**Background**
Panel shops feed their beam saws by hand, two people to a board. They need a two-axis gantry loader with a gripper that takes boards from a stack, singly or as a pack, and lays them on the saw's infeed table to the left.

**Goals**
- Boards 2,500 x 1,220 mm, lying tight on each other without battens
- Payload 350 kg, packs up to 100 mm thick
- Stacks up to 1,300 mm above the floor and 2,200 kg, taken down to the last board
- The laid pack ends wholly clear of the stack
- One pack a minute; 250 packs a day, 250 days a year, for ten years
- Works cost below EUR 24,000 at 60 loaders a year

**Constraints**
- Infeed table: 1,000 mm high, 1,100 mm wide, so boards overhang both long edges
- A fork truck sets the stack down from the front, with forks up to 70 mm thick. The front and the floor on the saw's side stay free of supports
- Floor space 5.2 x 2.4 m without the operator's console and the carried board; headroom 4.5 m; mass up to 2,000 kg. Anchoring in the concrete floor is allowed
- Supply 400 V three-phase, 4.8 kW; air at 6 bar
- Wood dust in the air all day
- Electrics to EN 60204-1 with a two-channel emergency stop. The load must not drop if power or air fails. The saw cell's fence is supplied by others
- We are a machine builder with turning, milling, sheet metal, welding and paint shops. Suppliers cast, forge, mould plastics, cut gears, extrude, harden and plate

The designer's answer:

**What the pack asks of the machine**

1. **Load cases.** The payload is 350 kg. I estimate the ram and gripper at 255 kg, so the lift carries about 605 kg, or 5.9 kN. Carriage, arm and drives add about 275 kg. The worst case is a full pack at the left end of travel.

**Reaching over the saw's floor**

2. **A cantilever beam on two rear columns.** A beam held at both ends would bend less, but its far support would stand on the saw's floor, which must stay free. The columns stand 1,255 mm apart behind the stack, and the beam overhangs to the left. The stroke is 2,700 mm between switches, enough to move a 2,500 mm board clear of the stack.

3. **A closed box beam.** The ram hangs 940 mm ahead of the beam's face, so the beam twists as well as bends. An H section 200 mm high has about a hundredth of the torsional stiffness of the 200 x 200 x 8 tube. Bending at the left column is 5.9 kN x 1.56 m + 2.7 kN x 1.6 m + 2 kN m of beam weight, about 15.5 kN m. On 357 cm³, less the screw holes, that is 44 MPa. Twist lowers the ram by an estimated 2.5 mm.

4. **Ten guide blocks.** The rails are 135 mm apart. Ram, gripper and pack alone load each block with 5.9 kN x 0.94 m / 0.135 m / 5 = 8.2 kN; arm and head raise this to an estimated 10.5 kN, and 6 kN on the empty way back. The mean is 8.8 kN. Five blocks almost touching share unevenly, for which handbooks give a contact factor of 0.61. Life is (0.61 x 47 / (1.2 x 8.8))³ x 50 km, about 1,000 km, against 250 x 5.3 m a day, or 3,300 km in ten years. That is a miss: it takes guides of 70 kN, or rails further apart on a taller beam. Four blocks would carry 2.5 times as much each and last under 300 km.

5. **Anchors.** With a full pack at the left end a loose loader would tip. The two right feet, with their toes to the right, and the two column soles take three M16 anchors each. The left and middle front feet have no toes, which would stand 85 mm out in the fork truck's way. They need no anchors, because the pack hangs ahead of the columns and presses the front down. About the left column the beam tips the loader with 15.5 kN m. The traverse brake adds 8 N m x 10 / 0.045 m = 1.8 kN at a height of 2.4 m, or 4.3 kN m. Base, columns and cabinet, about 850 kg with their middle 1.0 m to the right, hold 8.3 kN m. The right column's anchors alone would take the remaining 11.5 kN m with 11.5 / 1.255 = 9.2 kN, or 3.1 kN each, but they stand only 52 mm apart. Their approval must allow this pitch and the group's load.

**Lifting from the last board to above the stack**

6. **A rigid ram.** A telescopic lift would save headroom but needs a second set of guides and a second drive stage. The rigid 140 x 140 x 6 ram tops out at 3,960 mm, which the hall allows. The loaded lips reach from 290 to 1,739 mm above the floor. The bearers' tops are at 300 mm, so the last board is within reach.

7. **Lift drive.** The 24-tooth module 3 pinion has a radius of 36 mm. It needs 5.9 kN x 0.036 m = 212 N m, or 7.4 N m at the motor through 32:1 at 90%. The servo gives 15 N m and the reducer is rated at 650 N m. Speed is 295 mm/s. The 20 N m brake holds 20 x 32 / 0.036 = 17.8 kN, three times the load.

8. **Traverse drive.** This axis only runs between a few stops, so the cost aim decides for a 0.75 kW induction gear motor with inverter and encoder instead of a second servo. It gives 5.1 N m x 10 x 0.9 / 0.045 m = 1,020 N, which moves 880 kg at about 1.2 m/s² before friction. Top speed is 660 mm/s.

9. **One rack for both axes.** Nine equal lengths of 63 teeth make up both racks, 540 a year from one set-up. The beam's leftmost length lies past the pinion's travel, a spare that I accept.

**Getting under a board that lies tight**

10. **Jaws at the edges.** Suction cups hold only the top board, so they can't lift a pack. Four jaws swing in from the long sides instead. Each has a hardened lip ground to a 14° wedge, which floats 5 mm on a spring to find the joint. Shut, the lips reach 29 mm under the pack, within the 60 mm that overhangs the infeed table.

11. **Jaw force.** Each jaw carries 858 N, at most 49 mm inside its pivot: 42 N m. The 50 mm cylinder pushes 1,178 N on an arm of 167 mm: 197 N m. Entering the joint is harder. With friction I estimate 175 N m needed against 218 N m there. This must be tested.

12. **Fingers.** Four padded fingers close on the pack's edges in the air and steady it. They reach below the pack, so they open before it is picked or laid down.

13. **Bearers that leave room.** Three 100 mm tubes lift the stack off the deck. The forks pass between them, and so do the jaws.

**Dust, hoses and a lost supply**

14. **Dust.** The blocks have wipers, the rail screws are capped, and an oil pump feeds blocks and pinions. A sheet cover shields the front and sides of the lift head.

15. **Cables.** They run from the cabinet through a duct, the right column and the beam to a chain of 100 mm bend radius. Those for the gripper follow the arm to a second chain of 63 mm radius behind the ram. The console's conduit runs along the floor and under the base to the right column.

16. **Failure.** Both motors have brakes that close when the power fails. Pilot check valves in the jaw cylinders' ports trap the air. The stop buttons act through a two-channel relay on both drives' safe torque off, the brakes, the contactors and the air dump valve.

**Making sixty a year**

- Frame, beam, arm and ram: sawn hollow section and laser-cut S235 plate, welded. Sixty a year doesn't repay casting patterns.
- Rail and rack seats: flat bar, milled after welding and stress relief, because welding pulls the tubes out of true. This needs a long-bed mill.
- Covers, cabinet and console box: bent DC01 sheet, powder coated.
- Racks: C45, toothed and induction hardened. Pinions: 42CrMo4, hobbed, hardened and ground.
- Jaw plates: S235, bent, case hardened and ground at the lip.
- Bought: rails, motors, reducer, cylinders, valves, chains and controls.

**Assembly and service**

1. Weld feet, columns and base; lower the deck over the columns; add bearers and column caps; paint and anchor.
2. Bolt and dowel the finished beam to the columns. Fit rails, racks and buffers.
3. Slide on the blocks; fit carriage plate, top plate and gear motor. Play in the motor's holes sets the mesh.
4. Bolt on the arm, then the lift drive.
5. Bring in the ram from the front and close the head with its front plate.
6. Hang the gripper on four M20 studs and level it with their nuts.
7. Fit the cover; eight screws release it for wiring and service.
8. Fit oil pump, air units and cabinet, anchor the console, then fit cables, hoses and oil lines; test.

**Check against the brief**

- Board format: met, for this width only; the jaws don't adjust.
- Payload 350 kg: met by calculation for lift motor, 7.4 of 15 N m, and beam, 44 of 235 MPa at rest; lip entry to be tested.
- Pack 100 mm: met, 113 mm between lip and frame.
- Stack height and last board: met, lips from 290 to 1,739 mm.
- Stack 2,200 kg: met. If the middle bearer takes half, even as a point load in mid-span, 11 kN x 1.45 m / 4 on 54 cm³ gives 74 MPa, of 235.
- Pack clear of the stack: met, 2,700 mm stroke.
- Infeed table: met for height and lip reach.
- One pack a minute: about 21 s at full speed, before ramps and creeping; to be tested.
- Ten years: missed by the beam guides, 1,000 of 3,300 km; the welds' fatigue and the life of the rest to be worked out and tested.
- Forks: met, 100 mm clear height.
- Free front and saw's floor: met. All feet end flush with the deck at the front. The column soles sit 15 mm right of their columns' middle, because a centred one would reach that far onto the saw's floor.
- Floor space: met with the cabinet shut, 4.70 x 2.11 m with fingers wide open. Its open door needs 2.62 m, so the buyer must be asked for room behind.
- Headroom: met, 3.96 m.
- Mass: met. I planned 1,600 kg; my sum of the assemblies is about 1,730 kg, to be weighed.
- Power: met by calculation. The ratings add up to 3.8 + 0.75 + 0.16 = 4.7 kW before losses, but lifting a full pack takes only 5.9 kN x 0.295 m/s = 1.7 kW, or 2.6 kW with traverse and controls.
- Air at 6 bar: met for holding, 197 against 42 N m; lip entry, 218 against an estimated 175 N m, to be tested.
- Dust: to be tested; the cabinet's fan outlet has no filter in the model yet and needs one.
- EN 60204-1, emergency stop and held load: provided for; to be tested, also for how long the trapped air holds the jaws.
- Cost: not costed; parts and hours must be summed against EUR 24,000 before release. Tube and plate weldments, the common rack and the induction motor serve it.

Still open: the stack must be set flush with the bearers' front ends, because the ram can't move front to back. I must work out what offset the lips' 29 mm allow, and ask the buyer whether his drivers can keep to it. Boards under about 1,150 kg/m³, so ordinary wood panels, reach the thickness limit before 350 kg. One thing I don't accept is a loose console: it would have to be carried out of the load's path before work, and whoever forgot it would work under the pack. So four M10 anchors hold it to the floor, 1.1 m ahead of the deck's front edge and 700 mm to the left of the stack, beside the fork truck's way. The cell's fence must run between console and loader, so its supplier gets our floor plan with the console's place.

design.py (build123d, millimetres) builds the pieces and their assembly, and ends with product, the parts list, where each made piece names the folder of its shop programs. Its other words: bodies: what moves as one, the first standing still; joins: how the copies of a body hold; joints: a tree, each at 0 in the pose drawn; stops: copies that meet at the end of a range; loops: pins that close a linkage; couples: gears, screws, belts and cables; springs: their two ends; cables: drawn only; order: each copy with the way it comes from, and how far; show: about six seconds of the product at work; stands: false if it is held, hung or bolted down; mounted: what a wall, door or bench holds; carries: the load of its use; yearly: how many are made in a year; spec: the ratings, loads, sizes and flows of such a product; drives: what moves each axis; tools: tool points with their payload; unit: two parts of one bought reducer or screw. Part 1 of 5:

FILE: design.py
"""Two-axis cantilever panel loader with four edge grippers, for a beam saw."""
import math
from contextlib import contextmanager

from build123d import *


UP, DOWN, RIGHT, LEFT, BACK, FRONT = (0, 0, 1), (0, 0, -1), (1, 0, 0), (-1, 0, 0), (0, 1, 0), (0, -1, 0)
CUT, FOOT = Mode.SUBTRACT, (Align.CENTER, Align.CENTER, Align.MIN)
PITCH = {3: 0.5, 4: 0.7, 5: 0.8, 6: 1, 8: 1.25, 10: 1.5, 12: 1.75, 16: 2, 20: 2.5, 25: 1.5}
TAP_DRILL = {3: 2.5, 4: 3.3, 5: 4.2, 6: 5, 8: 6.8, 10: 8.5, 12: 10.2, 16: 14, 20: 17.5, 25: 23.5}
SUNK = 0.3  # a countersunk head under its face
DOWEL, DOWEL_DEPTH, REAM_STOCK = (8, 40), 21, 0.25  # two locate each main bolted joint


def grid(dx, dy, x=0, y=0):
    """The corners of a rectangle dx by dy about (x, y)."""
    return [(x + a * dx / 2, y + b * dy / 2) for a in (-1, 1) for b in (-1, 1)]


def row(pitch, count, middle=0):
    return [middle + pitch * (k - (count - 1) / 2) for k in range(count)]


def span(size, middle=0):
    return middle - size / 2, middle + size / 2


# Base; the origin is on the floor under the deck's front left corner
BASE_L, BASE_W, DECK_Z, DECK_T = 2400, 1800, 200, 5
TUBE, TUBE_WALL, CAP_T = 100, 5, 3
MEMBER_Z = DECK_Z - DECK_T - TUBE / 2
MEMBER_Y, REAR_MEMBER = (50, 1500), 50  # the columns pass through the deck, between the second long member and the narrow rear one
BEARER_X, BEARER_L = (435, 1205, 2125), 1570
LEG, LEG_WALL, SOLE_T, TOE, GUSSET_T, FOOT_GUSSET_H = 180, 6, 15, 85, 12, 150
FEET = [(90, 90, 0), (1580, 90, 0), (2310, 90, 90), (2310, 1710, 90)]  # x, y, turn of the toe; the first two have none, which keeps the front free
ANCHORS = [(x, -LEG / 2 - 48) for x in row(52, 3)]
SOCKET_X, SOCKET_Y, SOCKET_H, SOCKET_WALL = (BEARER_X[0] - TUBE, BEARER_X[2] + TUBE), BEARER_L - TUBE / 2, 600, 4
POST, POST_TOP, POST_SCREWS = 90, 1455, (150, 430)  # two clamp screws behind each socket

# Columns and beam
COLUMN, COLUMN_WALL, COLUMN_X, BEAM_Y = 200, 8, (100, 1355), 1650
BEAM, BEAM_X, BEAM_Z, BEAM_END_T, BEAM_END_HOLE = 200, (-2215, 1640), 2290, 5, 130
BEAM_FACE, BEAM_TOP, BEAM_LOW = BEAM_Y - BEAM / 2, BEAM_Z + BEAM / 2, BEAM_Z - BEAM / 2
PLATE_T = 19.5  # ground from 20 plate
COLUMN_TOP = BEAM_LOW - 2 * PLATE_T
COLUMN_CAP, COLUMN_BOLTS, COLUMN_GUSSET = (300, 210), grid(252, 150), (90, 500)
COLUMN_SOLE = (230, 20)  # each column stands on an anchored sole of its own
CROSS_X = (*[x for c in COLUMN_X for x in row(TUBE, 2, c)], BEARER_X[0], BEARER_X[2], BASE_L - TUBE / 2)  # two take each column's 5 kN m at 46 MPa
TIE_H, TIE_Y, TIE_Z = 150, BEAM_FACE + TUBE_WALL + TUBE / 2, 1823
CABLE_HOLE, HOSE_HOLE, CABLE_EXIT_X, CABLE_EXIT_Z, CONDUIT_Z = 50, 28, -600, 2275, 320  # ways for the cables
X_SEAT, Z_SEAT, RACK_RIB, SEAT_SHOULDER = (35, 11.5), (30, 9.5), (25, 11.5), 3  # flat bars, as milled after welding; each rail lies against a shoulder
X_SEAT_L, Z_SEAT_L = 480, 600  # each seat is laid in butted lengths that one program of the mill spans
X_RAIL_L, X_RAIL_MID, X_RAIL_Z = 3840, sum(BEAM_X) / 2, row(135, 2, BEAM_Z)
RAIL_30 = dict(w=28, h=26, waist=20.5, pitch=80, hole=9, head=14, sink=12, top=42, gap=6, wide=90, body=58, flange=16, long=120, steel=93, holes=grid(52, 72), thread=10)
RAIL_25 = dict(w=23, h=22, waist=16.6, pitch=60, hole=7, head=11, sink=9, top=36, gap=5.5, wide=70, body=47, flange=14, long=84, steel=58, holes=grid(45, 57), thread=8)
X_RAIL_HOLES = row(RAIL_30["pitch"], 48)

# Racks and pinions
MODULE, BACKLASH, RACK, RACK_TEETH, RACK_SINK = 3, 0.1, 30, 63, 10
TOOTH_PITCH, ROOT_R = math.pi * MODULE, 0.6
RACK_L, RACK_LINE = RACK_TEETH * TOOTH_PITCH, RACK - MODULE
RACK_PIN, RACK_PIN_AT = (10, 40), (RACK_L / 2, 11)
RACK_HOLES = [(x, RACK_PIN_AT[1]) for x in row(160, 4, RACK_L / 2)]
X_RACKS, X_RACK_START, X_RACK_Y, Z_RACKS, Z_RACK_START = 6, -2100, 1640, 3, 1077  # the ram's rack runs on 150 past each end of the lift, more than twice a buffer's length
X_TEETH, Z_TEETH, Z_PINION_L, HUB_D = 30, 24, 57, 62
X_SHAFT, Z_SHAFT = dict(d=32, key=(10, 28), thread=8), dict(d=40, key=(12, 50), thread=12)
KEY_H, KEY_SEAT, KEYWAY = 8, 5, 3.3  # DIN 6885
WASHER_D, WASHER_T, LIFT_DISC = 40, 4, (52, 10)
GUARD, GUARD_FLOOR, LIFT_GUARD_W, GUARD_FRONT = (140, 113, 40, 3), 46, 105, (25, 56)  # round each pinion
GUARD_FOOT, GUARD_SCREWS, NOZZLE_L = 90, [(76, -45), (76, 45)], 26.8

# Carriage
STROKE, X_OVERRUN, Z_OVERRUN = 2700, 50, 13  # the stroke lies between the overtravel switches, an overrun between switch and buffer
TRAVERSE, LIFT = (80 - STROKE - 2 * X_OVERRUN, 80), (-475, 1000)  # from buffer to buffer
X_SLOW = 240  # ahead of each overtravel switch the carriage slows to 130 mm/s, from which it stops in 20
CARRIAGE_X, CARRIAGE_W, CARRIAGE_Z, CARRIAGE_T = 1150, 610, (2160, 2435), 24.5
CARRIAGE_Y = BEAM_FACE - X_SEAT[1] - RAIL_30["top"]
X_BLOCKS = [(x, z - BEAM_Z) for x in row(128, 5) for z in X_RAIL_Z]
X_BLOCK_SCREWS = [(x + a, z + b) for x, z in X_BLOCKS for a, b in RAIL_30["holes"]]
TOP_X, TOP_D, TOP_T, TOP_NECK = (-425, CARRIAGE_W / 2), 345, 20, (-100, 150)
TOP_Y, TOP_Z = CARRIAGE_Y - CARRIAGE_T, CARRIAGE_Z[1] + TOP_T
TOP_SCREWS, TOP_DOWELS = row(110, 5, -50), (-215, 225)
STRIKER, STRIKER_Y = (102, 35, 20), 1518
X_BUFFER, X_BUFFER_Y, Z_BUFFER, WEDGE, WEDGE_STUD = (45, 55), 1595, (32, 65), (50, 50, 25), 24
X_FLAG, X_SENSOR_L, X_TRACKS = (60, 20, 6), 36, (1578, 1608)  # y of the overtravel and the slow-down switches, which pass their flags at 3 and the bare beam at 9
X_BUFFER_FACES = [CARRIAGE_X + x + s for x, s in zip(TOP_X, TRAVERSE)]
X_MOTOR = (1250, X_RACK_Y + RACK_LINE + MODULE * X_TEETH / 2)
X_REACH, X_MOTOR_BOLTS, X_RATIO, PILOT = TOP_Z - BEAM_TOP - X_SEAT[1], grid(156, 156), 10, 110
ARM, ARM_FLANGE = (300, 150, 8), (440, 255)
ARM_BOLTS = [(x, z) for x in row(396, 2) for z in row(102, 3)] + [(0, z) for z in row(204, 2)]
ARM_DOWELS, COLUMN_DOWEL = [(-198, -51), (198, 51)], (COLUMN_BOLTS[0][0], 0)

# Ram and its head
BOARD_W = 1220  # the stack's datum is the front of the bearers, where the fork's heel stops; the posts only fend it off the columns and the cabinet
RAM, RAM_WALL, RAM_X, RAM_Y, RAM_Z, RAM_CAP_T = 140, 6, 1265, BOARD_W / 2, (1025, 2955), 5
Z_RAIL_L, Z_RAIL_MID, Z_RAIL_HOLES = 1840, 2020, row(RAIL_25["pitch"], 30)
RAM_REACH = RAM / 2 + Z_SEAT[1] + RAIL_25["top"]
Z_RACK_X, Z_RACK_Y = RAM_X - 34, RAM_Y + RAM / 2 + 2
HEAD_Z, HEAD_H, HEAD_FRONT, HEAD_BACK, HEAD_T = 2270, 310, RAM_Y - RAM_REACH, RAM_Y + 220, 20
CHEEK_X = (RAM_X - 126 - PLATE_T, RAM_X + RAM_REACH)  # the seat on the left of each
Z_BLOCKS = row(210, 2)
Z_BLOCK_SCREWS = [(b, z + a) for z in Z_BLOCKS for a, b in RAIL_25["holes"]]
FRONT_SCREWS, FRONT_DOWEL = row(120, 3), 60
Z_AXLE = (Z_RACK_Y + RACK_LINE + MODULE * Z_TEETH / 2, 2230)
CHEEK_BORE = (Z_AXLE[0] - RAM_Y, HEAD_Z - Z_AXLE[1])
CHEEK_T, REDUCER_SEAT, BLOCK_SEAT = 22, span(148, CHEEK_BORE[0]), (-120, 40)  # both seats are milled on the welded head
CHEEK_TOOLING, CARRIAGE_TOOLING = [grid(120, 270, x) for x in (-10, 120)], grid(260, 160)  # holes that hold the plates on the mill
Z_REACH, Z_RATIO, Z_PILOT, REDUCER_BOLTS = Z_RACK_X - CHEEK_X[0], 32, 130, grid(116.7, 116.7)  # size 142 reducer, bolt circle 165
SERVO, SERVO_L, SERVO_AT, SERVO_SHAFT, SERVO_BOLTS = 130, 300, (115, 85), (22, 55), grid(102.5, 102.5)  # 130 flange, bolt circle 145
Z_BUFFER_AT, Z_BUFFER_Z, STOP_LUG = (RAM_X - RAM / 2 - WEDGE_STUD, RAM_Y - 40), (1050, 2905), (50, 44, 25)
FLAG, FLAG_X, FLAG_Z, FLAG_SCREWS = (30, 150, 12), RAM_X - 52, (1230, 2830), row(70, 2)
FLAG_SLOT, OVERTRAVEL_Z = (130, 6.6), FLAG_Z[1] - FLAG[1] / 2 + LIFT[0] + Z_OVERRUN  # a flag slows the ram as it enters the head, and stops it at this height
SENSOR, SENSOR_SCREWS = (18, 40), [(-5.5, 8), (5.5, 8)]
COVER_X, COVER_Y, COVER_Z, SHEET_T, SHEET_R = (917, 1510), (450, 795), (2108, 2438), 1.5, 2
COVER_SCREW_Y, COVER_SCREWS, WING_T, WING_D, WING_SCREWS = 780, (-135, -58, 58, 135), 12, 65, row(200, 2)
RAM_WINDOW, MOTOR_WINDOW = (1140, 1377, 468), (960, 1445, 672)  # left, right and front edge of the cover's openings
Z_CHAIN = dict(radius=63, high=25, wide=50, bend=5, fixed=8, moving=13)  # links in the bend and in each leg
X_CHAIN = dict(radius=100, high=36, wide=70, bend=5, fixed=23, moving=2)  # behind the beam
Z_CHAIN_AT, CHAIN_SCREWS, CHAIN_FOOT, CHAIN_LUG_T = (CHEEK_X[1] + PLATE_T, RAM_Y + 130, 2320), [(-28, -10), (-28, 10)], (40, 4), 12
TRAY = (1555, 200, 50, 3)  # two lengths behind the beam
TRAY_X, TRAY_Y, TRAY_Z = row(TRAY[0], 2, -35), BEAM_Y + BEAM / 2 + TRAY[1] / 2, BEAM_LOW - CHAIN_FOOT[1]
X_CHAIN_AT = (-200, TRAY_Y, TRAY_Z + TRAY[3])
TOW, TOW_SCREWS = (60, 130, 6), [(-15, -52), (15, -52)]
OILER_AT, JUNCTION_AT, CARRIAGE_EARTH = (800, 1560), (1235, 1000), (1100, 1700)
OIL_ROWS, SOCKET_ROWS, AIR_ROWS = row(10, 8), row(13, 4), row(30, 2)
BLOCK_SCREWS, LONG_BLOCK_SCREWS = [(0, -32), (0, 32)], [(0, -48), (0, 48)]  # of distributors, valves and sensor boxes

# Gripper frame, about the ram's axis
RAM_FOOT, RAM_FOOT_BOLTS, ADAPTER, ADAPTER_T = (240, 220), grid(196, 176), (430, 480), 20
ADAPTER_Z, STUDS = RAM_Z[0] - PLATE_T - 2 * ADAPTER_T, grid(300, 340)
FRAME_TUBE, FRAME_WALL, FRAME_TOP, FRAME_BAY, RIB_X = 60, 3, 925, 360, 180
FRAME_W = 3 * FRAME_BAY + FRAME_TUBE
JAW_X, FINGER_LUG_X, PIVOT_Y, PIVOT_Z, LUG_T, LUG_NOSE = 565, 440, 630, 883, 10, 22
FRAME_UP = FRAME_TOP - PIVOT_Z
PIN, BUSH_D, BUSH_PRESS, BUSH_FLANGE = 12, 16, 0.05, (22, 2)
BUSH_BORE = PIN + 0.08  # closes by 0.04 as the bush is pressed in, which leaves 0.05 to 0.1 on the f9 shoulder
# Levers: outward and upward from the pivot, with the lower arm upright
JAW_OPEN, JAW_SWING, JAW_WIDE, JAW_PIN, JAW_BASE, JAW_GAP = 18, 32, 5, (30, 203), (-401, 80), 35  # shut, the cylinder is at the end of its stroke
WEB_U, WEB_W, WEB_T, JAW_SCREWS, JAW_SLOT, JAW_BRIDGES = 26, (-122, 0), 8, (-68, -106), (28, 8.2), [(JAW_PIN[0], 150), (24, 20)]
JAW_W, JAW_T, JAW_R, JAW_TOP, JAW_HEEL, JAW_TAB, JAW_LIP, JAW_NOTCH = 108, 5, 6, -45, -139, 30, 42, 18
# Each lip floats on a spring. Its edge is laid on the stack at 1 bar, 2.5 above the joint that is wanted, and the ram creeps down until all four have caught in that joint.
# At 6 bar the lip then enters level, lifts the pack by 7 and ends 29 under it, its bevel level.
# 350 kg at a friction of 0.56 asks 175 N m while the lip still floats, where the cylinder gives 218, and 125 once it hangs on its screws
LIP_WEDGE, LIP_LAND, LIP_FLOAT, LIP_SCREW = JAW_SWING - JAW_OPEN, 0.15, 5, (8, 10)
LIP_SPRING, SPRING_AT = dict(wire=2, outer=14, active_coils=7, free_length=35), (7.5, -18)  # 108 N as fitted
FINGER_SWING, FINGER_WIDE, FINGER_PIN, FINGER_BASE, FINGER_EDGE, FINGER_L = 28, 18, (-25, 150), (-406, 75), -14, 180  # wide open, its tip stands above the lips
PAD, PAD_LOW = (105, 10, 6), -125  # ends above the pack's underside
JAW_CYLINDER = dict(bore=50, stroke=125, side=65, body=231, cap=33, pivot=258, rod=20, shoulder=37, thread=16, pitch=1.5, screwed=32, width=34, pin=12, port=13.16,  # ISO 15552
                    eye=72, nut=(24, 8), head=(42, 15), ball=21)  # ISO 8139 rod eye, bored to its thread's size
FINGER_CYLINDER = dict(bore=25, stroke=125, side=30, body=189, cap=17, pivot=201, rod=10, shoulder=28, thread=10, pitch=1.25, screwed=22, width=15.7, pin=8, port=9.73,  # ISO 6432
                       eye=48, nut=(17, 5), head=(28, 10.5), ball=14)  # ISO 8139
SHELF_X, SHELF_Y, SHELF_T, SHELF_TAB = (-470, -228), (-205, 205), 8, (-310, -270)
PROBE_AT, PROBE_D, PROBE_TRAVEL, PROBE_TIP, TIP_SINK = (-267, -238), 16, 165, (36, 30), (17, 12)
GUIDE, GUIDE_BORE, GUIDE_SCREWS, UPRIGHT, UPRIGHT_SCREWS = (66, 60, 60), 18, row(50, 2), (60, 170, 4), [(-17, 35), (17, 35)]
PROBE_L = PROBE_TRAVEL + SHELF_T + GUIDE[2]
# Both switches see the collar across 2.6 while the probe hangs, and drop out for good after 25 and 85 of travel
PROBE_SWITCHES, SWITCH_NOSE, COLLAR, COLLAR_SINK = [(-12, 85), (12, 145)], 5.5, (50, 95), (17, 79)
VALVE_AT, SENSOR_BOX_AT = [(168, 85), (-410, -40)], (-330, 110)

# On the right column and under the beam's tip
PUMP_Z, PUMP_SCREWS = 1955, [(-72, 10), (72, 10)]
REGULATOR_AT, REGULATOR_SCREWS, AIR_HOLE, OIL_HOLE = (1640, 1490), [(-40, 0), (40, 0)], (1585, 1625), (1600, 2075)
AIR_VALVE_Z = (1330, 1504)  # shut-off and dump valve, behind the column
KNIFE, KNIFE_AT, KNIFE_SCREWS, KNIFE_VALVE_X, KNIFE_PORT_X, KNIFE_HOLE = (690, 50, 45), (-1778, 1625), row(600, 2), -55, 188, (-1690, 1705)

# Cabinet
CABINET, CABINET_X, CABINET_Y, CABINET_Z, LID_T, RETURN = (625, 250, 500), 1822.5, BEARER_L, DECK_Z + SOCKET_H, 2, 20
CABINET_SCREWS, DUCT_Z, DUCT_Y = row(240, 3), 900, 1675
ISOLATOR_AT, INLET_AT = (-65, 165), (-165, 165)  # up from the side's middle, back from the front
FAN, FAN_AT, FAN_SCREWS, VENT, VENT_AT = (120, 25, 116), (150, 145), grid(105, 105), (180, 120), (-130, -130)  # on the door
FRAME_EARTH, CABINET_EARTH, DOOR_EARTH = (200, 25), (140, 75), (180, -90)
EARTH_LUG, LOCK_WASHER_T = (21, 7, 0.8), 0.7  # reach, barrel, thickness
BACKPLATE, BACKPLATE_SCREWS, STANDOFF = (560, 440, 4), grid(530, 410), (16, 15)
PANEL_GEAR = {"Servo drive": (195, 95, 90, 200, 180), "Inverter": (75, 120, 72, 142, 140), "Power supply": (-150, 140, 159, 97, 30)}  # x, y, width, height, depth
DIN_L, DIN_X, DIN_Y, DIN_SCREWS = 360, -85, (-15, -145), row(340, 2)
RESISTOR, RESISTOR_SCREWS, LEAD_AT = (240, 60, 50), [(-131, -8), (131, -8)], (20, 70)  # outside, under the cabinet
RAIL_GEAR = {"PLC": (150, 90, 75), "Safety relay": (22.5, 100, 115), "Contactor": (45, 77, 86), "Main breaker": (54, 85, 70), "Control breaker": (18, 85, 70), "Terminal row": (160, 50, 45),
             "Brake relay": (17.5, 90, 61), "Inverter breaker": (54, 85, 70), "Fuse terminals": (25, 70, 60)}
SEAL, SEAL_INSET, GASKET_T, LOCK_X, HINGE_Z = (9, 4), 7, 3.5, CABINET[0] / 2 - 42, row(340, 2)  # the hollow seal is 5 high and is squeezed by 30%, with 45 N at the lock; it is drawn nearly as it sits
DOOR_STOP = (-180, 150)  # a second stop button, out of the load's path
DOOR_STUD = (200, CABINET[2] / 2 - RETURN - STANDOFF[0] / 2 - 1)  # under the roof's return: shut, the door can't be lifted off
LOCK_GRIP = LID_T + GASKET_T + SHEET_T

# Operator's pedestal
# It is anchored ahead of the infeed table; the cell's fence runs between it and the load's path
PEDESTAL_AT, PEDESTAL_TURN, PEDESTAL_PLATE, PEDESTAL_ANCHORS = (-900, -1100), 10, (300, 280, 20), grid(250, 230)
PROFILE, PROFILE_L, SLOTS, SLOT_LIP = 60, 584, row(30, 2), 2.5  # 60 x 60 profile with 8 slots
CORES = [(x, y) for x in SLOTS for y in SLOTS]
ANGLE, ANGLE_T, ANGLE_R, ANGLE_HOLE = 45, 6, 6, 28
BOX, BOX_TILT, BOX_KNEE, BOX_RETURN, BOX_RISE = (335, 190, 76), 58, 620, 16, 25
BRACKET_LEGS, BRACKET_SCREW, BOX_SCREWS = (90, 110), 70, grid(36, 60, 0, 35)
FACE, FACE_SCREWS = (317, 178, 3), [(x, y) for x in row(145, 3) for y in row(168, 2)]
SCREEN_CLAMPS, BEZEL = row(120, 2), (3, 2)  # foam, free and squeezed to its spacers
SCREEN, SCREEN_CUT, SCREEN_X, START_AT, STOP_AT, BUTTON_HOLE = (204, 146), (192, 138), 36, (-116, 38), (-116, -36), 22.5
HANDLE_L, GLAND_HOLE, LEAD_HOLE = 190, 25.2, 16.2
CONDUIT_D, MAINS_D, LEAD_D = 17, 14, 8  # each gland is drawn tightened on its cable


# Features that many pieces share
def block(x, y, z, mode=Mode.ADD):
    with Locations((sum(x) / 2, sum(y) / 2, sum(z) / 2)):
        Box(abs(x[1] - x[0]), abs(y[1] - y[0]), abs(z[1] - z[0]), mode=mode)


def boss(points, d, length, way=UP, mode=Mode.ADD):
    with Locations(*[Plane(p, z_dir=way).location for p in points]):
        Cylinder(d / 2, length, align=FOOT, mode=mode)


def disc(d, z0, z1, mode=Mode.ADD):
    boss([(0, 0, z0)], d, z1 - z0, UP, mode)


def bore(points, d, depth, way=DOWN):
    boss(points, d, depth, way, CUT)


def tap(points, d, depth, way=DOWN):
    """Blind threads, drilled three pitches deeper."""
    bore(points, d, depth, way)
    bore(points, TAP_DRILL[d], depth + 3 * PITCH[d], way)


def seat(x, y, d, thickness, lead=0.5):
    """A fitted bore through the piece, with a lead-in at both mouths."""
    bore([(x, y, 0)], d, thickness, UP)
    with Locations(Pos(x, y, 0), Pos(x, y, thickness) * Rot(180, 0, 0)):
        Cone(d / 2 + lead, d / 2 - lead, 2 * lead, align=FOOT, mode=CUT)


def dowel_holes(points, way):
    """Blind; the reamer stops short of the drill's point."""
    core, drilled = DOWEL[0] - REAM_STOCK, DOWEL_DEPTH + 0.5
    bore(points, DOWEL[0], DOWEL_DEPTH, way)
    bore(points, core, drilled, way)
    with Locations(*[Plane(p, z_dir=way).offset(drilled).location for p in points]):
        Cone(core / 2, 0, 0.3 * core, align=FOOT, mode=CUT)


def countersink(places, d, hole):
    """For ISO 10642."""
    with Locations(*places):
        CounterSinkHole(hole / 2, 1.12 * d + SUNK, counter_sink_angle=90)


def holes(points, d):
    with Locations(*points):
        Circle(d / 2, mode=CUT)


def patch(x, y, radius=0, mode=Mode.ADD):
    with Locations((sum(x) / 2, sum(y) / 2)):
        if radius:
            RectangleRounded(x[1] - x[0], y[1] - y[0], radius, mode=mode)
        else:
            Rectangle(x[1] - x[0], y[1] - y[0], mode=mode)


def outline(*corners):
    """A polygon; a corner with a third number is rounded to that radius."""
    with BuildSketch() as shape:
        Polygon(*[c[:2] for c in corners], align=None)
        for x, y, *radius in corners:
            if radius:
                fillet(shape.vertices().sort_by_distance((x, y, 0))[0], radius[0])
    return shape.sketch


def tube(w, h, wall, length):
    """Hollow section along z."""
    with BuildPart() as piece:
        with BuildSketch():
            RectangleRounded(w, h, 2 * wall)
            RectangleRounded(w - 2 * wall, h - 2 * wall, wall, mode=CUT)
        extrude(amount=length)
    return piece.part


def plate(w, h, t, radius=0, *drilled):
    """A rectangle about the origin, with groups of through holes (points, d)."""
    with BuildPart() as piece:
        with BuildSketch():
            patch(span(w), span(h), radius)
            for points, d in drilled:
                holes(points, d)
        extrude(amount=t)
    return piece.part


def doweled(blank, points):
    """A plate with reamed holes for dowels."""
    with BuildPart() as piece:
        add(blank)
        for x, y in points:
            seat(x, y, DOWEL[0], blank.bounding_box().size.Z)
    return piece.part


def legs(corners, t, r):
    """The flats of a bent section: start, end, normal and the bend that follows. The sheet lies left of the corners' line."""
    points = [Vector(*c) for c in corners]
    ways = [(b - a).normalized() for a, b in zip(points, points[1:])]
    turns = [0, *(math.atan2(a.cross(b).Z, a.dot(b)) for a, b in zip(ways, ways[1:])), 0]
    backs = [(r + t * (turn > 0)) * math.tan(abs(turn) / 2) for turn in turns]
    return [(points[k] + w * backs[k], points[k + 1] - w * backs[k + 1], Vector(-w.Y, w.X), math.degrees(turns[k + 1])) for k, w in enumerate(ways)]


def folded(corners, t, r, width):
    """Bent sheet whose section lies in XZ."""
    flats = legs(corners, t, r)
    with BuildPart() as piece:
        with BuildSketch(Plane.XZ):
            with BuildLine():
                for off in (0, t):
                    for a, b, n, _ in flats:
                        Line(a + n * off, b + n * off)
                    for (a, b, n, _), (c, _, m, _) in zip(flats, flats[1:]):
                        TangentArc(b + n * off, c + m * off, tangent=b - a)
                Line(flats[0][0], flats[0][0] + flats[0][2] * t)
                Line(flats[-1][1], flats[-1][1] + flats[-1][2] * t)
            make_face()
        extrude(amount=width / 2, both=True)
    return piece.part


def lid(fold, wide, between):
    """The end of a folded box, with a return that lies between those of the shell."""
    ((start, _), (end, _), _), t, r = fold
    with BuildPart() as piece:
        with BuildSketch():
            patch((start, end), span(wide), SHEET_R + SHEET_T)
            patch((end - r - t - 1, end), span(between - 1 + 2 * t), 0, CUT)  # bend reliefs, welded shut
        extrude(amount=t)
        add(folded(*fold, between - 1))
    return piece.part


def polar(r, degrees, about=(0, 0)):
    return about[0] + r * math.cos(math.radians(degrees)), about[1] + r * math.sin(math.radians(degrees))


def channel(w, h, lip=0):
    """Corners of a U, with its edges turned in by lip."""
    corners = [(-w / 2, h), (-w / 2, 0), (w / 2, 0), (w / 2, h)]
    return [(lip - w / 2, h), *corners, (w / 2 - lip, h)] if lip else corners


# Bent sections: corners, thickness, inside radius
COVER_FOLD = (channel(COVER_X[1] - COVER_X[0], COVER_Y[1] - COVER_Y[0]), SHEET_T, SHEET_R)
TRAY_FOLD = (channel(TRAY[1], TRAY[2]), TRAY[3], TRAY[3])
GUARD_FOLD = (channel(GUARD[0], GUARD[1]), GUARD[3], GUARD[3])
GUARD_FRONT_FOLD = (channel(GUARD[0], GUARD_FRONT[0]), GUARD[3], GUARD[3])
CABINET_FOLD = (channel(CABINET[0], CABINET[1], RETURN), SHEET_T, SHEET_R)
BOX_FOLD = (channel(BOX[1], BOX[2], BOX_RETURN), SHEET_T, SHEET_R)
JAW_FOLD = ([(-JAW_TOP, JAW_TAB), (-JAW_TOP, 0), (-JAW_HEEL, 0), (-JAW_HEEL, JAW_LIP)], JAW_T, JAW_R)
GUARD_END_FOLD = ([(0, GUARD[1]), (0, 0), (GUARD_FOOT, 0)], GUARD[3], GUARD[3])
LID_FOLD = (channel(CABINET[1], RETURN)[1:], LID_T, SHEET_R)
BOX_END_FOLD = (channel(BOX[2], BOX_RETURN)[1:], SHEET_T, SHEET_R)
ANGLE_FOLD = ([(-ANGLE, 0), (0, 0), (0, ANGLE)], ANGLE_T, ANGLE_R)
BRACKET_FOLD = ([(-BRACKET_LEGS[1], 0), (0, 0), polar(BRACKET_LEGS[0], 90 - BOX_TILT)], ANGLE_T, ANGLE_R)


# Base
def make_long_member():
    return tube(TUBE, TUBE, TUBE_WALL, BASE_L - 2 * CAP_T)


def make_cross_member():
    return tube(TUBE, TUBE, TUBE_WALL, MEMBER_Y[1] - MEMBER_Y[0] - TUBE)


def make_rear_member():
    return tube(REAR_MEMBER, TUBE, TUBE_WALL, BASE_L - 2 * CAP_T)


def make_rear_cap():
    return plate(REAR_MEMBER, TUBE, CAP_T, 2 * TUBE_WALL)


def make_end_member():
    return tube(TUBE, TUBE, TUBE_WALL, COLUMN)


def make_short_member():
    return tube(TUBE, TUBE, TUBE_WALL, TUBE)


def make_tube_cap():
    return plate(TUBE, TUBE, CAP_T, 2 * TUBE_WALL)


def make_deck():
    (_, notch), hole = (span(COLUMN + 1, x - BASE_L / 2) for x in COLUMN_X)
    with BuildPart() as piece:
        with BuildSketch():
            RectangleRounded(BASE_L, BASE_W, 3)
            for x in ((-BASE_L, notch), hole):
                patch(x, span(COLUMN + 1, BEAM_Y - BASE_W / 2), 2 * COLUMN_WALL, CUT)
        extrude(amount=DECK_T)
    return piece.part


def make_bearer():
    return tube(TUBE, TUBE, TUBE_WALL, BEARER_L - 2 * CAP_T)


def make_leg():
    return tube(LEG, LEG, LEG_WALL, MEMBER_Z - TUBE / 2 - SOLE_T)


def make_sole():
    with BuildPart() as piece:
        with BuildSketch():
            patch(span(LEG), (-LEG / 2 - TOE, LEG / 2), 5)
            holes(ANCHORS, 18)  # M16 floor anchors
        extrude(amount=SOLE_T)
    return piece.part


def make_plain_sole():  # only presses on the floor
    return plate(LEG, LEG, SOLE_T, 5)


def make_column_sole():
    (wide, t), back = COLUMN_SOLE, BASE_W - BEAM_Y
    with BuildPart() as piece:
        with BuildSketch():
            patch(span(wide), (-wide / 2, back + TOE), 5)
            holes([(x, back - LEG / 2 - y) for x, y in ANCHORS], 18)  # M16 floor anchors
        extrude(amount=t)
    return piece.part


def make_foot_gusset():
    with BuildPart() as piece:
        extrude(outline((0, 0), (TOE - 5, 0), (TOE - 12, 75, 90), (14, FOOT_GUSSET_H, 6), (0, FOOT_GUSSET_H)), GUSSET_T)
    return piece.part


def make_post_socket():
    with BuildPart() as piece:
        add(tube(TUBE, TUBE, SOCKET_WALL, SOCKET_H))
        bore([(0, TUBE / 2, z) for z in POST_SCREWS], 6.6, SOCKET_WALL, FRONT)
    return piece.part


def make_post():
    return tube(POST, POST, SOCKET_WALL, POST_TOP - CAP_T - DECK_Z)


def make_post_cap():
    return plate(POST, POST, CAP_T, 2 * SOCKET_WALL)


# Columns and beam
def make_left_column():
    return tube(COLUMN, COLUMN, COLUMN_WALL, COLUMN_TOP - COLUMN_SOLE[1])


def make_right_column():
    def on_side(points, y=0, z=0):
        return [(COLUMN / 2, y + a - BEAM_Y, z + b - COLUMN_SOLE[1]) for a, b in points]

    with BuildPart() as piece:
        add(make_left_column())
        bore(on_side([(DUCT_Y, DUCT_Z)]), CABLE_HOLE, COLUMN_WALL, LEFT)
        bore(on_side([AIR_HOLE, OIL_HOLE]), HOSE_HOLE, COLUMN_WALL, LEFT)
        bore(on_side(PUMP_SCREWS, BEAM_Y, PUMP_Z) + on_side(REGULATOR_SCREWS, *REGULATOR_AT), 6, COLUMN_WALL, LEFT)
        bore([(0, COLUMN / 2, CONDUIT_Z - COLUMN_SOLE[1])], 25, COLUMN_WALL, FRONT)
        bore([(0, COLUMN / 2, z + a - COLUMN_SOLE[1]) for z in AIR_VALVE_Z for _, a in LONG_BLOCK_SCREWS], 5, COLUMN_WALL, FRONT)
    return piece.part


def make_column_gusset():
    w, h = COLUMN_GUSSET
    with BuildPart() as piece:
        extrude(outline((0, 0), (w, 0), (w, 20), (12, h), (0, h)), GUSSET_T)
    return piece.part


def make_column_cap():
    return doweled(plate(*COLUMN_CAP, PLATE_T, 4, (COLUMN_BOLTS, 17.5), ([(0, 0)], 80)), [COLUMN_DOWEL])


def make_tie():
    return tube(TUBE, TIE_H, TUBE_WALL, COLUMN_X[1] - COLUMN_X[0] - COLUMN)


def make_beam():
    """Along z from the left end; x is to the back, y up."""
    start = BEAM_X[0] + BEAM_END_T

    def under(points):
        return [(y - BEAM_Y, -BEAM / 2, x - start) for x, y in points]

    with BuildPart() as piece:
        add(tube(BEAM, BEAM, COLUMN_WALL, BEAM_X[1] - BEAM_END_T - start))
        bore(under([(COLUMN_X[1], BEAM_Y)]), CABLE_HOLE, COLUMN_WALL, BACK)
        bore([(BEAM / 2, CABLE_EXIT_Z - BEAM_Z, CABLE_EXIT_X - start)], CABLE_HOLE, COLUMN_WALL, LEFT)
        bore(under([KNIFE_HOLE]), HOSE_HOLE, COLUMN_WALL, BACK)
        bore(under([(KNIFE_AT[0] + x, KNIFE_AT[1]) for x in KNIFE_SCREWS]), 8, COLUMN_WALL, BACK)
        bore([(-BEAM / 2, z - BEAM_Z, X_RAIL_MID + x - start) for z in X_RAIL_Z for x in X_RAIL_HOLES], 8, COLUMN_WALL, RIGHT)  # in line with the seats' holes
        for points, d in ((RACK_HOLES, 8), ([RACK_PIN_AT], RACK_PIN[0])):
            bore([(X_RACK_Y + y - BEAM_Y, BEAM / 2, X_RACK_START + k * RACK_L + x - start) for k in range(X_RACKS) for x, y in points], d, COLUMN_WALL, FRONT)
    return piece.part


def make_beam_pad():
    return doweled(plate(COLUMN_CAP[0], BEAM, PLATE_T, 4, (COLUMN_BOLTS, 16), ([(0, 0)], 80)), [COLUMN_DOWEL])


def make_beam_end():
    return plate(BEAM, BEAM, BEAM_END_T, 2 * COLUMN_WALL, ([(0, 0)], BEAM_END_HOLE))


def rail_seat(length, section, size, d):
    (wide, t), screws = section, row(size["pitch"], length // size["pitch"])
    with BuildPart() as piece:
        add(plate(length, wide, t, 0, ([(x, 0) for x in screws], d)))
        block(span(length), (-wide / 2, -size["w"] / 2), (t, t + SEAT_SHOULDER))
    return piece.part


def make_beam_rail_seat():
    return rail_seat(X_SEAT_L, X_SEAT, RAIL_30, 8)  # size 30 rail: M8 at 80


def rack_seat(section, y):
    """Under one length of rack; y is the line of its screws and pin."""
    with BuildPart() as piece:
        add(plate(math.floor(RACK_L), *section, 0, ([(x - RACK_L / 2, y) for x, _ in RACK_HOLES], 8)))
        seat(0, y, RACK_PIN[0], section[1])
    return piece.part


def make_beam_rack_seat():
    return rack_seat(X_SEAT, RACK_PIN_AT[1] - RACK / 2)


def make_buffer_bracket():
    w, h, t = WEDGE
    with BuildPart() as piece:
        extrude(outline((0, 0), (w, 0), (w, 6), (12, h), (0, h)), t)
        tap([(0, WEDGE_STUD, t / 2)], 8, 14, RIGHT)
    return piece.part


def make_beam_flag():
    return plate(*X_FLAG, 2)


def make_slow_flag():
    return plate(X_FLAG[0] + X_SLOW, *X_FLAG[1:], 2)


def make_chain_tray():
    with BuildPart() as piece:
        add(folded(*TRAY_FOLD, TRAY[0]))
        bore([(y, X_CHAIN_AT[0] + x - TRAY_X[0], 0) for x, y in CHAIN_SCREWS], 5.5, TRAY[3], UP)
    return piece.part


# Racks and pinions
def make_rack():
    """Ends in the middle of a gap, so that lengths butt together."""
    slope, half = math.tan(math.radians(20)), TOOTH_PITCH / 4
    root, tip = half - 1.25 * MODULE * slope, half + MODULE * slope
    gap = outline((-root, -1.25 * MODULE, ROOT_R), (root, -1.25 * MODULE, ROOT_R), (tip, MODULE), (-tip, MODULE))
    with BuildPart() as piece:
        with BuildSketch():
            patch((0, RACK_L), (0, RACK))
            with Locations(*[(k * TOOTH_PITCH, RACK_LINE) for k in range(RACK_TEETH + 1)]):
                add(gap, mode=CUT)
        extrude(amount=RACK)
        with Locations(*[(x, y, RACK) for x, y in RACK_HOLES]):
            CounterBoreHole(4.5, 7, RACK_SINK)
        seat(*RACK_PIN_AT, RACK_PIN[0], RACK)
    return piece.part


def pinion(teeth, length, shaft):
    pitch_r = MODULE * teeth / 2
    base_r, root_r, tip_r = pitch_r * math.cos(math.radians(20)), pitch_r - 1.25 * MODULE, pitch_r + MODULE

    def involute(r):
        angle = math.acos(base_r / r)
        return math.tan(angle) - angle

    def half(r):
        return math.degrees((TOOTH_PITCH / 2 - BACKLASH) / 2 / pitch_r + involute(pitch_r) - involute(max(r, base_r)))

    radii, step = [base_r + (tip_r - base_r) * (k / 5) ** 1.5 for k in range(6)], 360 / teeth
    with BuildPart() as piece:
        with BuildSketch():
            with BuildLine():
                for a in (k * step for k in range(teeth)):
                    for side in (-1, 1):
                        Line(polar(root_r, a + side * half(root_r)), polar(base_r, a + side * half(base_r)))
                        Spline(*[polar(r, a + side * half(r)) for r in radii])
                    ThreePointArc(*[polar(tip_r, a + side * half(tip_r)) for side in (-1, 0, 1)])
                    ThreePointArc(*[polar(root_r, a + turn) for turn in (half(root_r), step / 2, step - half(root_r))])
            make_face()
        extrude(amount=RACK)
        disc(HUB_D, 0, length)
        seat(0, 0, shaft["d"], length, 1)
        block((0, shaft["d"] / 2 + KEYWAY), span(shaft["key"][0]), (0, length), CUT)
    return piece.part


def make_traverse_pinion():
    return pinion(X_TEETH, RACK, X_SHAFT)


def make_lift_pinion():
    return pinion(Z_TEETH, Z_PINION_L, Z_SHAFT)


def make_end_disc():
    with BuildPart() as piece:
        disc(WASHER_D, 0, WASHER_T)
        disc(8.5, 0, WASHER_T, CUT)
    return piece.part


def make_lift_disc():
    with BuildPart() as piece:
        disc(LIFT_DISC[0], 0, LIFT_DISC[1])
        countersink([(0, 0, LIFT_DISC[1])], Z_SHAFT["thread"], 13)
    return piece.part


X_NOZZLE = (0, TOP_Z - X_REACH + RACK / 2 - CARRIAGE_Z[1] + GUARD[2] / 2, 0)  # on each guard, facing the middle of the teeth
Z_NOZZLE = (GUARD[0] / 2, CHEEK_X[0] + PLATE_T + LIFT_GUARD_W / 2 - Z_RACK_X + RACK / 2, HEAD_BACK - Z_AXLE[0])


def make_pinion_guard():  # the pinion lifts out of it with its motor
    with BuildPart() as piece:
        add(folded(*GUARD_FOLD, GUARD[2]))
        bore([X_NOZZLE], 6, GUARD[3], UP)
    return piece.part


def make_guard_floor():  # where the pinion overhangs the beam
    return plate(GUARD[0] - 2 * GUARD[3], GUARD_FLOOR, GUARD[3], GUARD[3])


def make_lift_guard():
    with BuildPart() as piece:
        add(folded(*GUARD_FOLD, LIFT_GUARD_W))
        bore([Z_NOZZLE], 6, GUARD[3], LEFT)
    return piece.part


def make_guard_front():  # closes the lift's guard beside the rack
    return folded(*GUARD_FRONT_FOLD, GUARD_FRONT[1])


def make_guard_end():  # keeps the ram's chain off the pinion, and unscrews to gauge the mesh
    with BuildPart() as piece:
        add(folded(*GUARD_END_FOLD, GUARD[0]))
        bore([(x, y, 0) for x, y in GUARD_SCREWS], 5, GUARD[3], UP)
    return piece.part


# Carriage
def make_carriage_plate():
    top = CARRIAGE_Z[1] - BEAM_Z
    with BuildPart() as piece:
        with BuildSketch():
            patch(span(CARRIAGE_W), (CARRIAGE_Z[0] - BEAM_Z, top), 3)
            holes(ARM_BOLTS, 16)
            holes(CARRIAGE_TOOLING, 6.6)
        extrude(amount=CARRIAGE_T)
        with Locations(*[(x, y, CARRIAGE_T) for x, y in X_BLOCK_SCREWS]):  # size 30 flanged blocks: M10 on 52 x 72
            CounterBoreHole(5.5, 9, 11)
        tap([(x, top, CARRIAGE_T / 2) for x in TOP_SCREWS], 10, 20, FRONT)
        dowel_holes([(x, top, CARRIAGE_T / 2) for x in TOP_DOWELS], FRONT)
        for x, y in ARM_DOWELS:
            seat(x, y, DOWEL[0], CARRIAGE_T)
    return piece.part


def make_top_plate():
    def about(at, points):
        return [(at[0] + x - CARRIAGE_X, at[1] + y - TOP_Y) for x, y in points]

    (left, right), (step, neck) = TOP_X, TOP_NECK
    with BuildPart() as piece:
        with BuildSketch():
            add(outline((left, 0, 3), (right, 0, 3), (right, TOP_D, 10), (step, TOP_D, 10), (step, neck, 30), (left, neck, 3)))
            holes(about(X_MOTOR, [(0, 0)]), PILOT + 2)  # play to set the mesh
            holes(about(X_MOTOR, X_MOTOR_BOLTS), 10)
            holes([(x, CARRIAGE_T / 2) for x in TOP_SCREWS], 11)
            holes(about((TOW_X, TRAY_Y), TOW_SCREWS), 6)
            holes(about(OILER_AT, LONG_BLOCK_SCREWS), 5)
            holes(about(CARRIAGE_EARTH, [(0, 0)]), 6)
        extrude(amount=TOP_T)
        for x in TOP_DOWELS:
            seat(x, CARRIAGE_T / 2, DOWEL[0], TOP_T)
    return piece.part


def make_striker():
    length, high, t = STRIKER
    with BuildPart() as piece:
        with BuildSketch():
            patch((0, length), (-high, 0))
            holes([(y - STRIKER_Y + a, -b) for y in X_TRACKS for a, b in SENSOR_SCREWS], 3)
        extrude(amount=t)
    return piece.part


def make_tow_plate():  # takes the end of the beam's chain
    return plate(*TOW, 4, (TOW_SCREWS, 6.6), ([(0, y) for _, y in CHAIN_SCREWS], 6))


def make_arm_flange():
    return doweled(plate(*ARM_FLANGE, PLATE_T, 4, (ARM_BOLTS, 17.5), ([(0, 0)], 100)), [(-x, y) for x, y in ARM_DOWELS])


def make_arm():
    with BuildPart() as piece:
        add(tube(*ARM, TOP_Y - PLATE_T - HEAD_BACK - HEAD_T))
        bore([(JUNCTION_AT[0] - CARRIAGE_X, ARM[1] / 2, TOP_Y - PLATE_T - JUNCTION_AT[1] + y) for _, y in BLOCK_SCREWS], 5, ARM[2], FRONT)
    return piece.part


def make_head_plate():
    left = COVER_X[0] + SHEET_T - RAM_X
    with BuildPart() as piece:
        with BuildSketch():
            patch((left, RAM_REACH + PLATE_T), span(HEAD_H), 2)
            holes([(left + WING_T / 2, z) for z in WING_SCREWS], 5.5)
            holes([(CHEEK_X[0] + PLATE_T + LIFT_GUARD_W + x - RAM_X, Z_AXLE[1] + z - HEAD_Z) for x, z in GUARD_SCREWS], 5.5)
        extrude(amount=HEAD_T)
    return piece.part


def cheek(seat_x, tooling):
    """About the ram's axis: x is to the back, y down."""
    with BuildPart() as piece:
        block((-RAM_REACH, HEAD_BACK - RAM_Y), span(HEAD_H), (0, CHEEK_T))
        block(seat_x, span(HEAD_H), (PLATE_T, CHEEK_T), CUT)
        bore([(x, y, 0) for x, y in tooling], 6.6, CHEEK_T, UP)
        tap([(-RAM_REACH, z, PLATE_T / 2) for z in FRONT_SCREWS], 10, 20, RIGHT)
        dowel_holes([(-RAM_REACH, -FRONT_DOWEL, PLATE_T / 2)], RIGHT)
    return piece.part


def make_left_cheek():
    x, y = CHEEK_BORE
    with BuildPart() as piece:
        add(cheek(REDUCER_SEAT, CHEEK_TOOLING[0]))
        with Locations((x, y, PLATE_T)):
            CounterSinkHole(Z_PILOT / 2, Z_PILOT / 2 + 0.5, counter_sink_angle=90)
        bore([(x + a, y + b, 0) for a, b in REDUCER_BOLTS], 10, PLATE_T, UP)
    return piece.part


def make_right_cheek():
    with BuildPart() as piece:
        add(cheek(BLOCK_SEAT, CHEEK_TOOLING[1]))
        bore([(x, y, 0) for x, y in Z_BLOCK_SCREWS], 9, PLATE_T, UP)  # size 25 flanged blocks: M8 on 45 x 57
        bore([(Z_CHAIN_AT[1] - RAM_Y + b, HEAD_Z - Z_CHAIN_AT[2] - a, 0) for a, b in CHAIN_SCREWS], 5, CHEEK_T, UP)
    return piece.part


def make_front_plate():
    with BuildPart() as piece:
        with BuildSketch():
            patch((CHEEK_X[0] - RAM_X - 8, RAM_REACH + PLATE_T + 8), span(HEAD_H), 3)
            holes(Z_BLOCK_SCREWS, 9)
            holes([(FLAG_X - RAM_X, OVERTRAVEL_Z - HEAD_Z)], 12.5)
            holes([(x + PLATE_T / 2 - RAM_X, z) for x in CHEEK_X for z in FRONT_SCREWS], 11)
        extrude(amount=PLATE_T)
        for x in CHEEK_X:
            seat(x + PLATE_T / 2 - RAM_X, FRONT_DOWEL, DOWEL[0], PLATE_T)
        for side in (-1, 1):
            tap([(FLAG_X - RAM_X + a, side * HEAD_H / 2, 4) for a, _ in SENSOR_SCREWS], 3, 9, (0, -side, 0))
    return piece.part


def make_stop_lug():
    return plate(*STOP_LUG)


def make_left_wing():
    with BuildPart() as piece:
        with BuildSketch():
            patch((-WING_D, 0), span(HEAD_H))
            holes([(COVER_SCREW_Y - HEAD_BACK, z) for z in COVER_SCREWS], 5)
        extrude(amount=WING_T)
        tap([(0, z, WING_T / 2) for z in WING_SCREWS], 5, 13, LEFT)
    return piece.part


def make_right_wing():
    w = COVER_X[1] - SHEET_T - CHEEK_X[1] - PLATE_T
    with BuildPart() as piece:
        with BuildSketch():
            patch((0, w), span(HEAD_H))
            patch((18, w - 30), span(HEAD_H - 50), 15, CUT)  # the way for the hoses
        extrude(amount=WING_T)
        tap([(w, z, WING_T / 2) for z in COVER_SCREWS], 5, 13, LEFT)
    return piece.part


def make_cover():
    half = (COVER_X[1] - COVER_X[0]) / 2
    with BuildPart() as piece:
        add(folded(*COVER_FOLD, COVER_Z[1] - COVER_Z[0]))
        bore([(-half, HEAD_Z + z - sum(COVER_Z) / 2, COVER_SCREW_Y - COVER_Y[0]) for z in COVER_SCREWS], 6, 2 * half, RIGHT)
    return piece.part


def cover_end(*windows):
    """About the ram's axis; the windows are open to the back."""
    left, right, front, back = COVER_X[0] + SHEET_T - RAM_X, COVER_X[1] - SHEET_T - RAM_X, COVER_Y[0] + SHEET_T - RAM_Y, COVER_Y[1] - RAM_Y
    with BuildPart() as piece:
        with BuildSketch():
            add(outline((left, front, SHEET_R), (right, front, SHEET_R), (right, back), (left, back)))
            for x0, x1, y in windows:
                patch((x0 - RAM_X, x1 - RAM_X), (y - RAM_Y, back + 20), 6, CUT)
        extrude(amount=SHEET_T)
    return piece.part


def make_cover_floor():
    return cover_end(RAM_WINDOW)


def make_cover_roof():
    return cover_end(RAM_WINDOW, MOTOR_WINDOW)


# Ram
def make_ram():
    with BuildPart() as piece:
        add(tube(RAM, RAM, RAM_WALL, RAM_Z[1] - RAM_Z[0]))
        bore([(FLAG_X - RAM_X, -RAM / 2, z + a - RAM_Z[0]) for z in FLAG_Z for a in FLAG_SCREWS], 6, RAM_WALL, BACK)
        for face, way in (((0, -RAM / 2), BACK), ((RAM / 2, 0), LEFT)):  # in line with the seats' holes
            bore([(*face, Z_RAIL_MID + z - RAM_Z[0]) for z in Z_RAIL_HOLES], 6, RAM_WALL, way)
    return piece.part


def make_ram_cap():
    return plate(RAM, RAM, RAM_CAP_T, 2 * RAM_WALL)


def make_ram_foot():
    return plate(*RAM_FOOT, PLATE_T, 6, (RAM_FOOT_BOLTS, 12), ([(0, 0)], 100))


def make_ram_rail_seat():
    return rail_seat(Z_SEAT_L, Z_SEAT, RAIL_25, 6)  # size 25 rail: M6 at 60


def make_ram_rack_seat():  # stands on edge
    return rack_seat(RACK_RIB, Z_RACK_Y + RACK_PIN_AT[1] - RAM_Y - RAM / 2 - RACK_RIB[0] / 2)


def make_buffer_block():
    with BuildPart() as piece:
        add(plate(2 * WEDGE_STUD, 44, Z_BUFFER_Z[0] - RAM_Z[0], 2))
        tap([(0, 0, Z_BUFFER_Z[0] - RAM_Z[0])], 8, 14)
    return piece.part


def make_ram_flag():
    with BuildPart() as piece:
        with BuildSketch():
            RectangleRounded(FLAG[0], FLAG[1], 2)
            SlotOverall(*FLAG_SLOT, rotation=90, mode=CUT)
        extrude(amount=FLAG[2])
    return piece.part


def make_overtravel_dog():
    return plate(FLAG[0], 48, FLAG[2], 2)


def make_chain_lug():  # takes the end bracket of the ram's chain
    with BuildPart() as piece:
        with BuildSketch():
            patch(span(50, CHAIN_SCREWS[0][0]), (RAM_Y + RAM / 2 - Z_CHAIN_AT[1], Z_CHAIN["wide"] / 2))
            holes(CHAIN_SCREWS, 5.5)
        extrude(amount=CHAIN_LUG_T)
    return piece.part


# Gripper frame
def make_adapter_pad():
    return plate(*RAM_FOOT, ADAPTER_T, 6, (RAM_FOOT_BOLTS, 13.5), ([(0, 0)], 100))


def make_adapter_plate():
    valve = [(VALVE_AT[0][0] + x, VALVE_AT[0][1] + y) for x, y in LONG_BLOCK_SCREWS]
    return plate(*ADAPTER, ADAPTER_T, 6, (RAM_FOOT_BOLTS, 13.5), (STUDS, 22), (valve, 5), ([(0, 0)], 100))

def make_frame_plate():
    with BuildPart() as piece:
        with BuildSketch():
            RectangleRounded(*ADAPTER, 6)
            RectangleRounded(250, 290, 30, mode=CUT)
            holes(STUDS, 20)
        extrude(amount=ADAPTER_T)
    return piece.part


def make_frame_bar():
    return tube(FRAME_TUBE, FRAME_TUBE, FRAME_WALL, 2 * JAW_X - FRAME_TUBE)


def make_frame_rib():
    return tube(FRAME_TUBE, FRAME_TUBE, FRAME_WALL, FRAME_BAY - FRAME_TUBE)


def make_frame_side():
    return tube(FRAME_TUBE, FRAME_TUBE, FRAME_WALL, FRAME_W - 2 * CAP_T)


def make_distributor_pad():
    return plate(40, 80, LUG_T, 2, (BLOCK_SCREWS, 5))


def make_frame_cap():
    return plate(FRAME_TUBE, FRAME_TUBE, CAP_T, 2 * FRAME_WALL)


def make_side_plate():
    with BuildPart() as piece:
        with BuildSketch():
            patch(span(2 * (PIVOT_Y + LUG_NOSE)), (FRAME_UP - FRAME_TUBE, FRAME_UP), 10)
        extrude(amount=LUG_T)
        for y in (-PIVOT_Y, PIVOT_Y):
            seat(y, 0, PIN, LUG_T)
    return piece.part


def make_pivot_lug():
    root, low = FRAME_W / 2 - PIVOT_Y, FRAME_UP - FRAME_TUBE
    with BuildPart() as piece:
        with BuildSketch():
            add(outline((root, low), (LUG_NOSE, low, 10), (LUG_NOSE, FRAME_UP, 10), (root, FRAME_UP)))
            holes([(0, 0)], 10)
        extrude(amount=LUG_T)
    return piece.part


def make_cylinder_ear():
    low = FRAME_UP - JAW_BASE[1]
    with BuildPart() as piece:
        extrude(outline((-40, low), (14, low), (14, 14, 13), (-12, 14, 13)), LUG_T)
        seat(0, 0, PIN, LUG_T)
    return piece.part


def make_finger_ear():
    root, (u, w) = (FRAME_BAY + FRAME_TUBE) / 2 - PIVOT_Y, FINGER_BASE
    with BuildPart() as piece:
        with BuildSketch():
            add(outline((root, -10), (u + 10, 10, 15), (u + 10, w + 12, 10), (root, w + 12, 10)))
            holes([FINGER_BASE], 6)
        extrude(amount=LUG_T)
    return piece.part


def make_jaw_cheek():
    (u, w), low = JAW_PIN, WEB_W[0]
    with BuildPart() as piece:
        extrude(outline((WEB_U, low), (WEB_U + 20, low, 5), (WEB_U + 26, 10, 100), (u + 16, w + 18, 16), (u - 17, w + 18, 16), (2, 45, 40), (-18, 10, 15), (-18, -18, 15),
                        (0, JAW_TOP + LIP_FLOAT), (WEB_U, JAW_TOP + LIP_FLOAT)), LUG_T)
        seat(*JAW_PIN, JAW_CYLINDER["thread"], LUG_T)
        seat(0, 0, BUSH_D, LUG_T)
    return piece.part


def make_pivot_bush():
    with BuildPart() as piece:
        disc(BUSH_D + BUSH_PRESS, -LUG_T, 0)  # pressed into a reamed hole
        chamfer(piece.edges().group_by(Axis.Z)[0], 0.5)
        disc(BUSH_FLANGE[0], 0, BUSH_FLANGE[1])
        disc(BUSH_BORE, -LUG_T, BUSH_FLANGE[1], CUT)
    return piece.part


def make_jaw_web():
    with BuildPart() as piece:
        with BuildSketch():
            patch(span(JAW_GAP), WEB_W)
            with Locations(*[(0, w - LIP_SCREW[0] / 2 + JAW_SLOT[0] / 2) for w in JAW_SCREWS]):
                SlotOverall(*JAW_SLOT, rotation=90, mode=CUT)  # the loaded lip hangs on their lower ends
        extrude(amount=WEB_T)
    return piece.part


def make_jaw_bridge():
    return plate(JAW_GAP, 28, WEB_T)


def make_spring_seat():
    return doweled(plate(JAW_GAP, JAW_TAB, WEB_T), [(0, SPRING_AT[0] - WEB_U + JAW_TAB / 2)])


def make_lip_spring():
    return ring(LIP_SPRING["outer"] - 2 * LIP_SPRING["wire"], LIP_SPRING["outer"], SPRING_AT[1] - JAW_TOP)
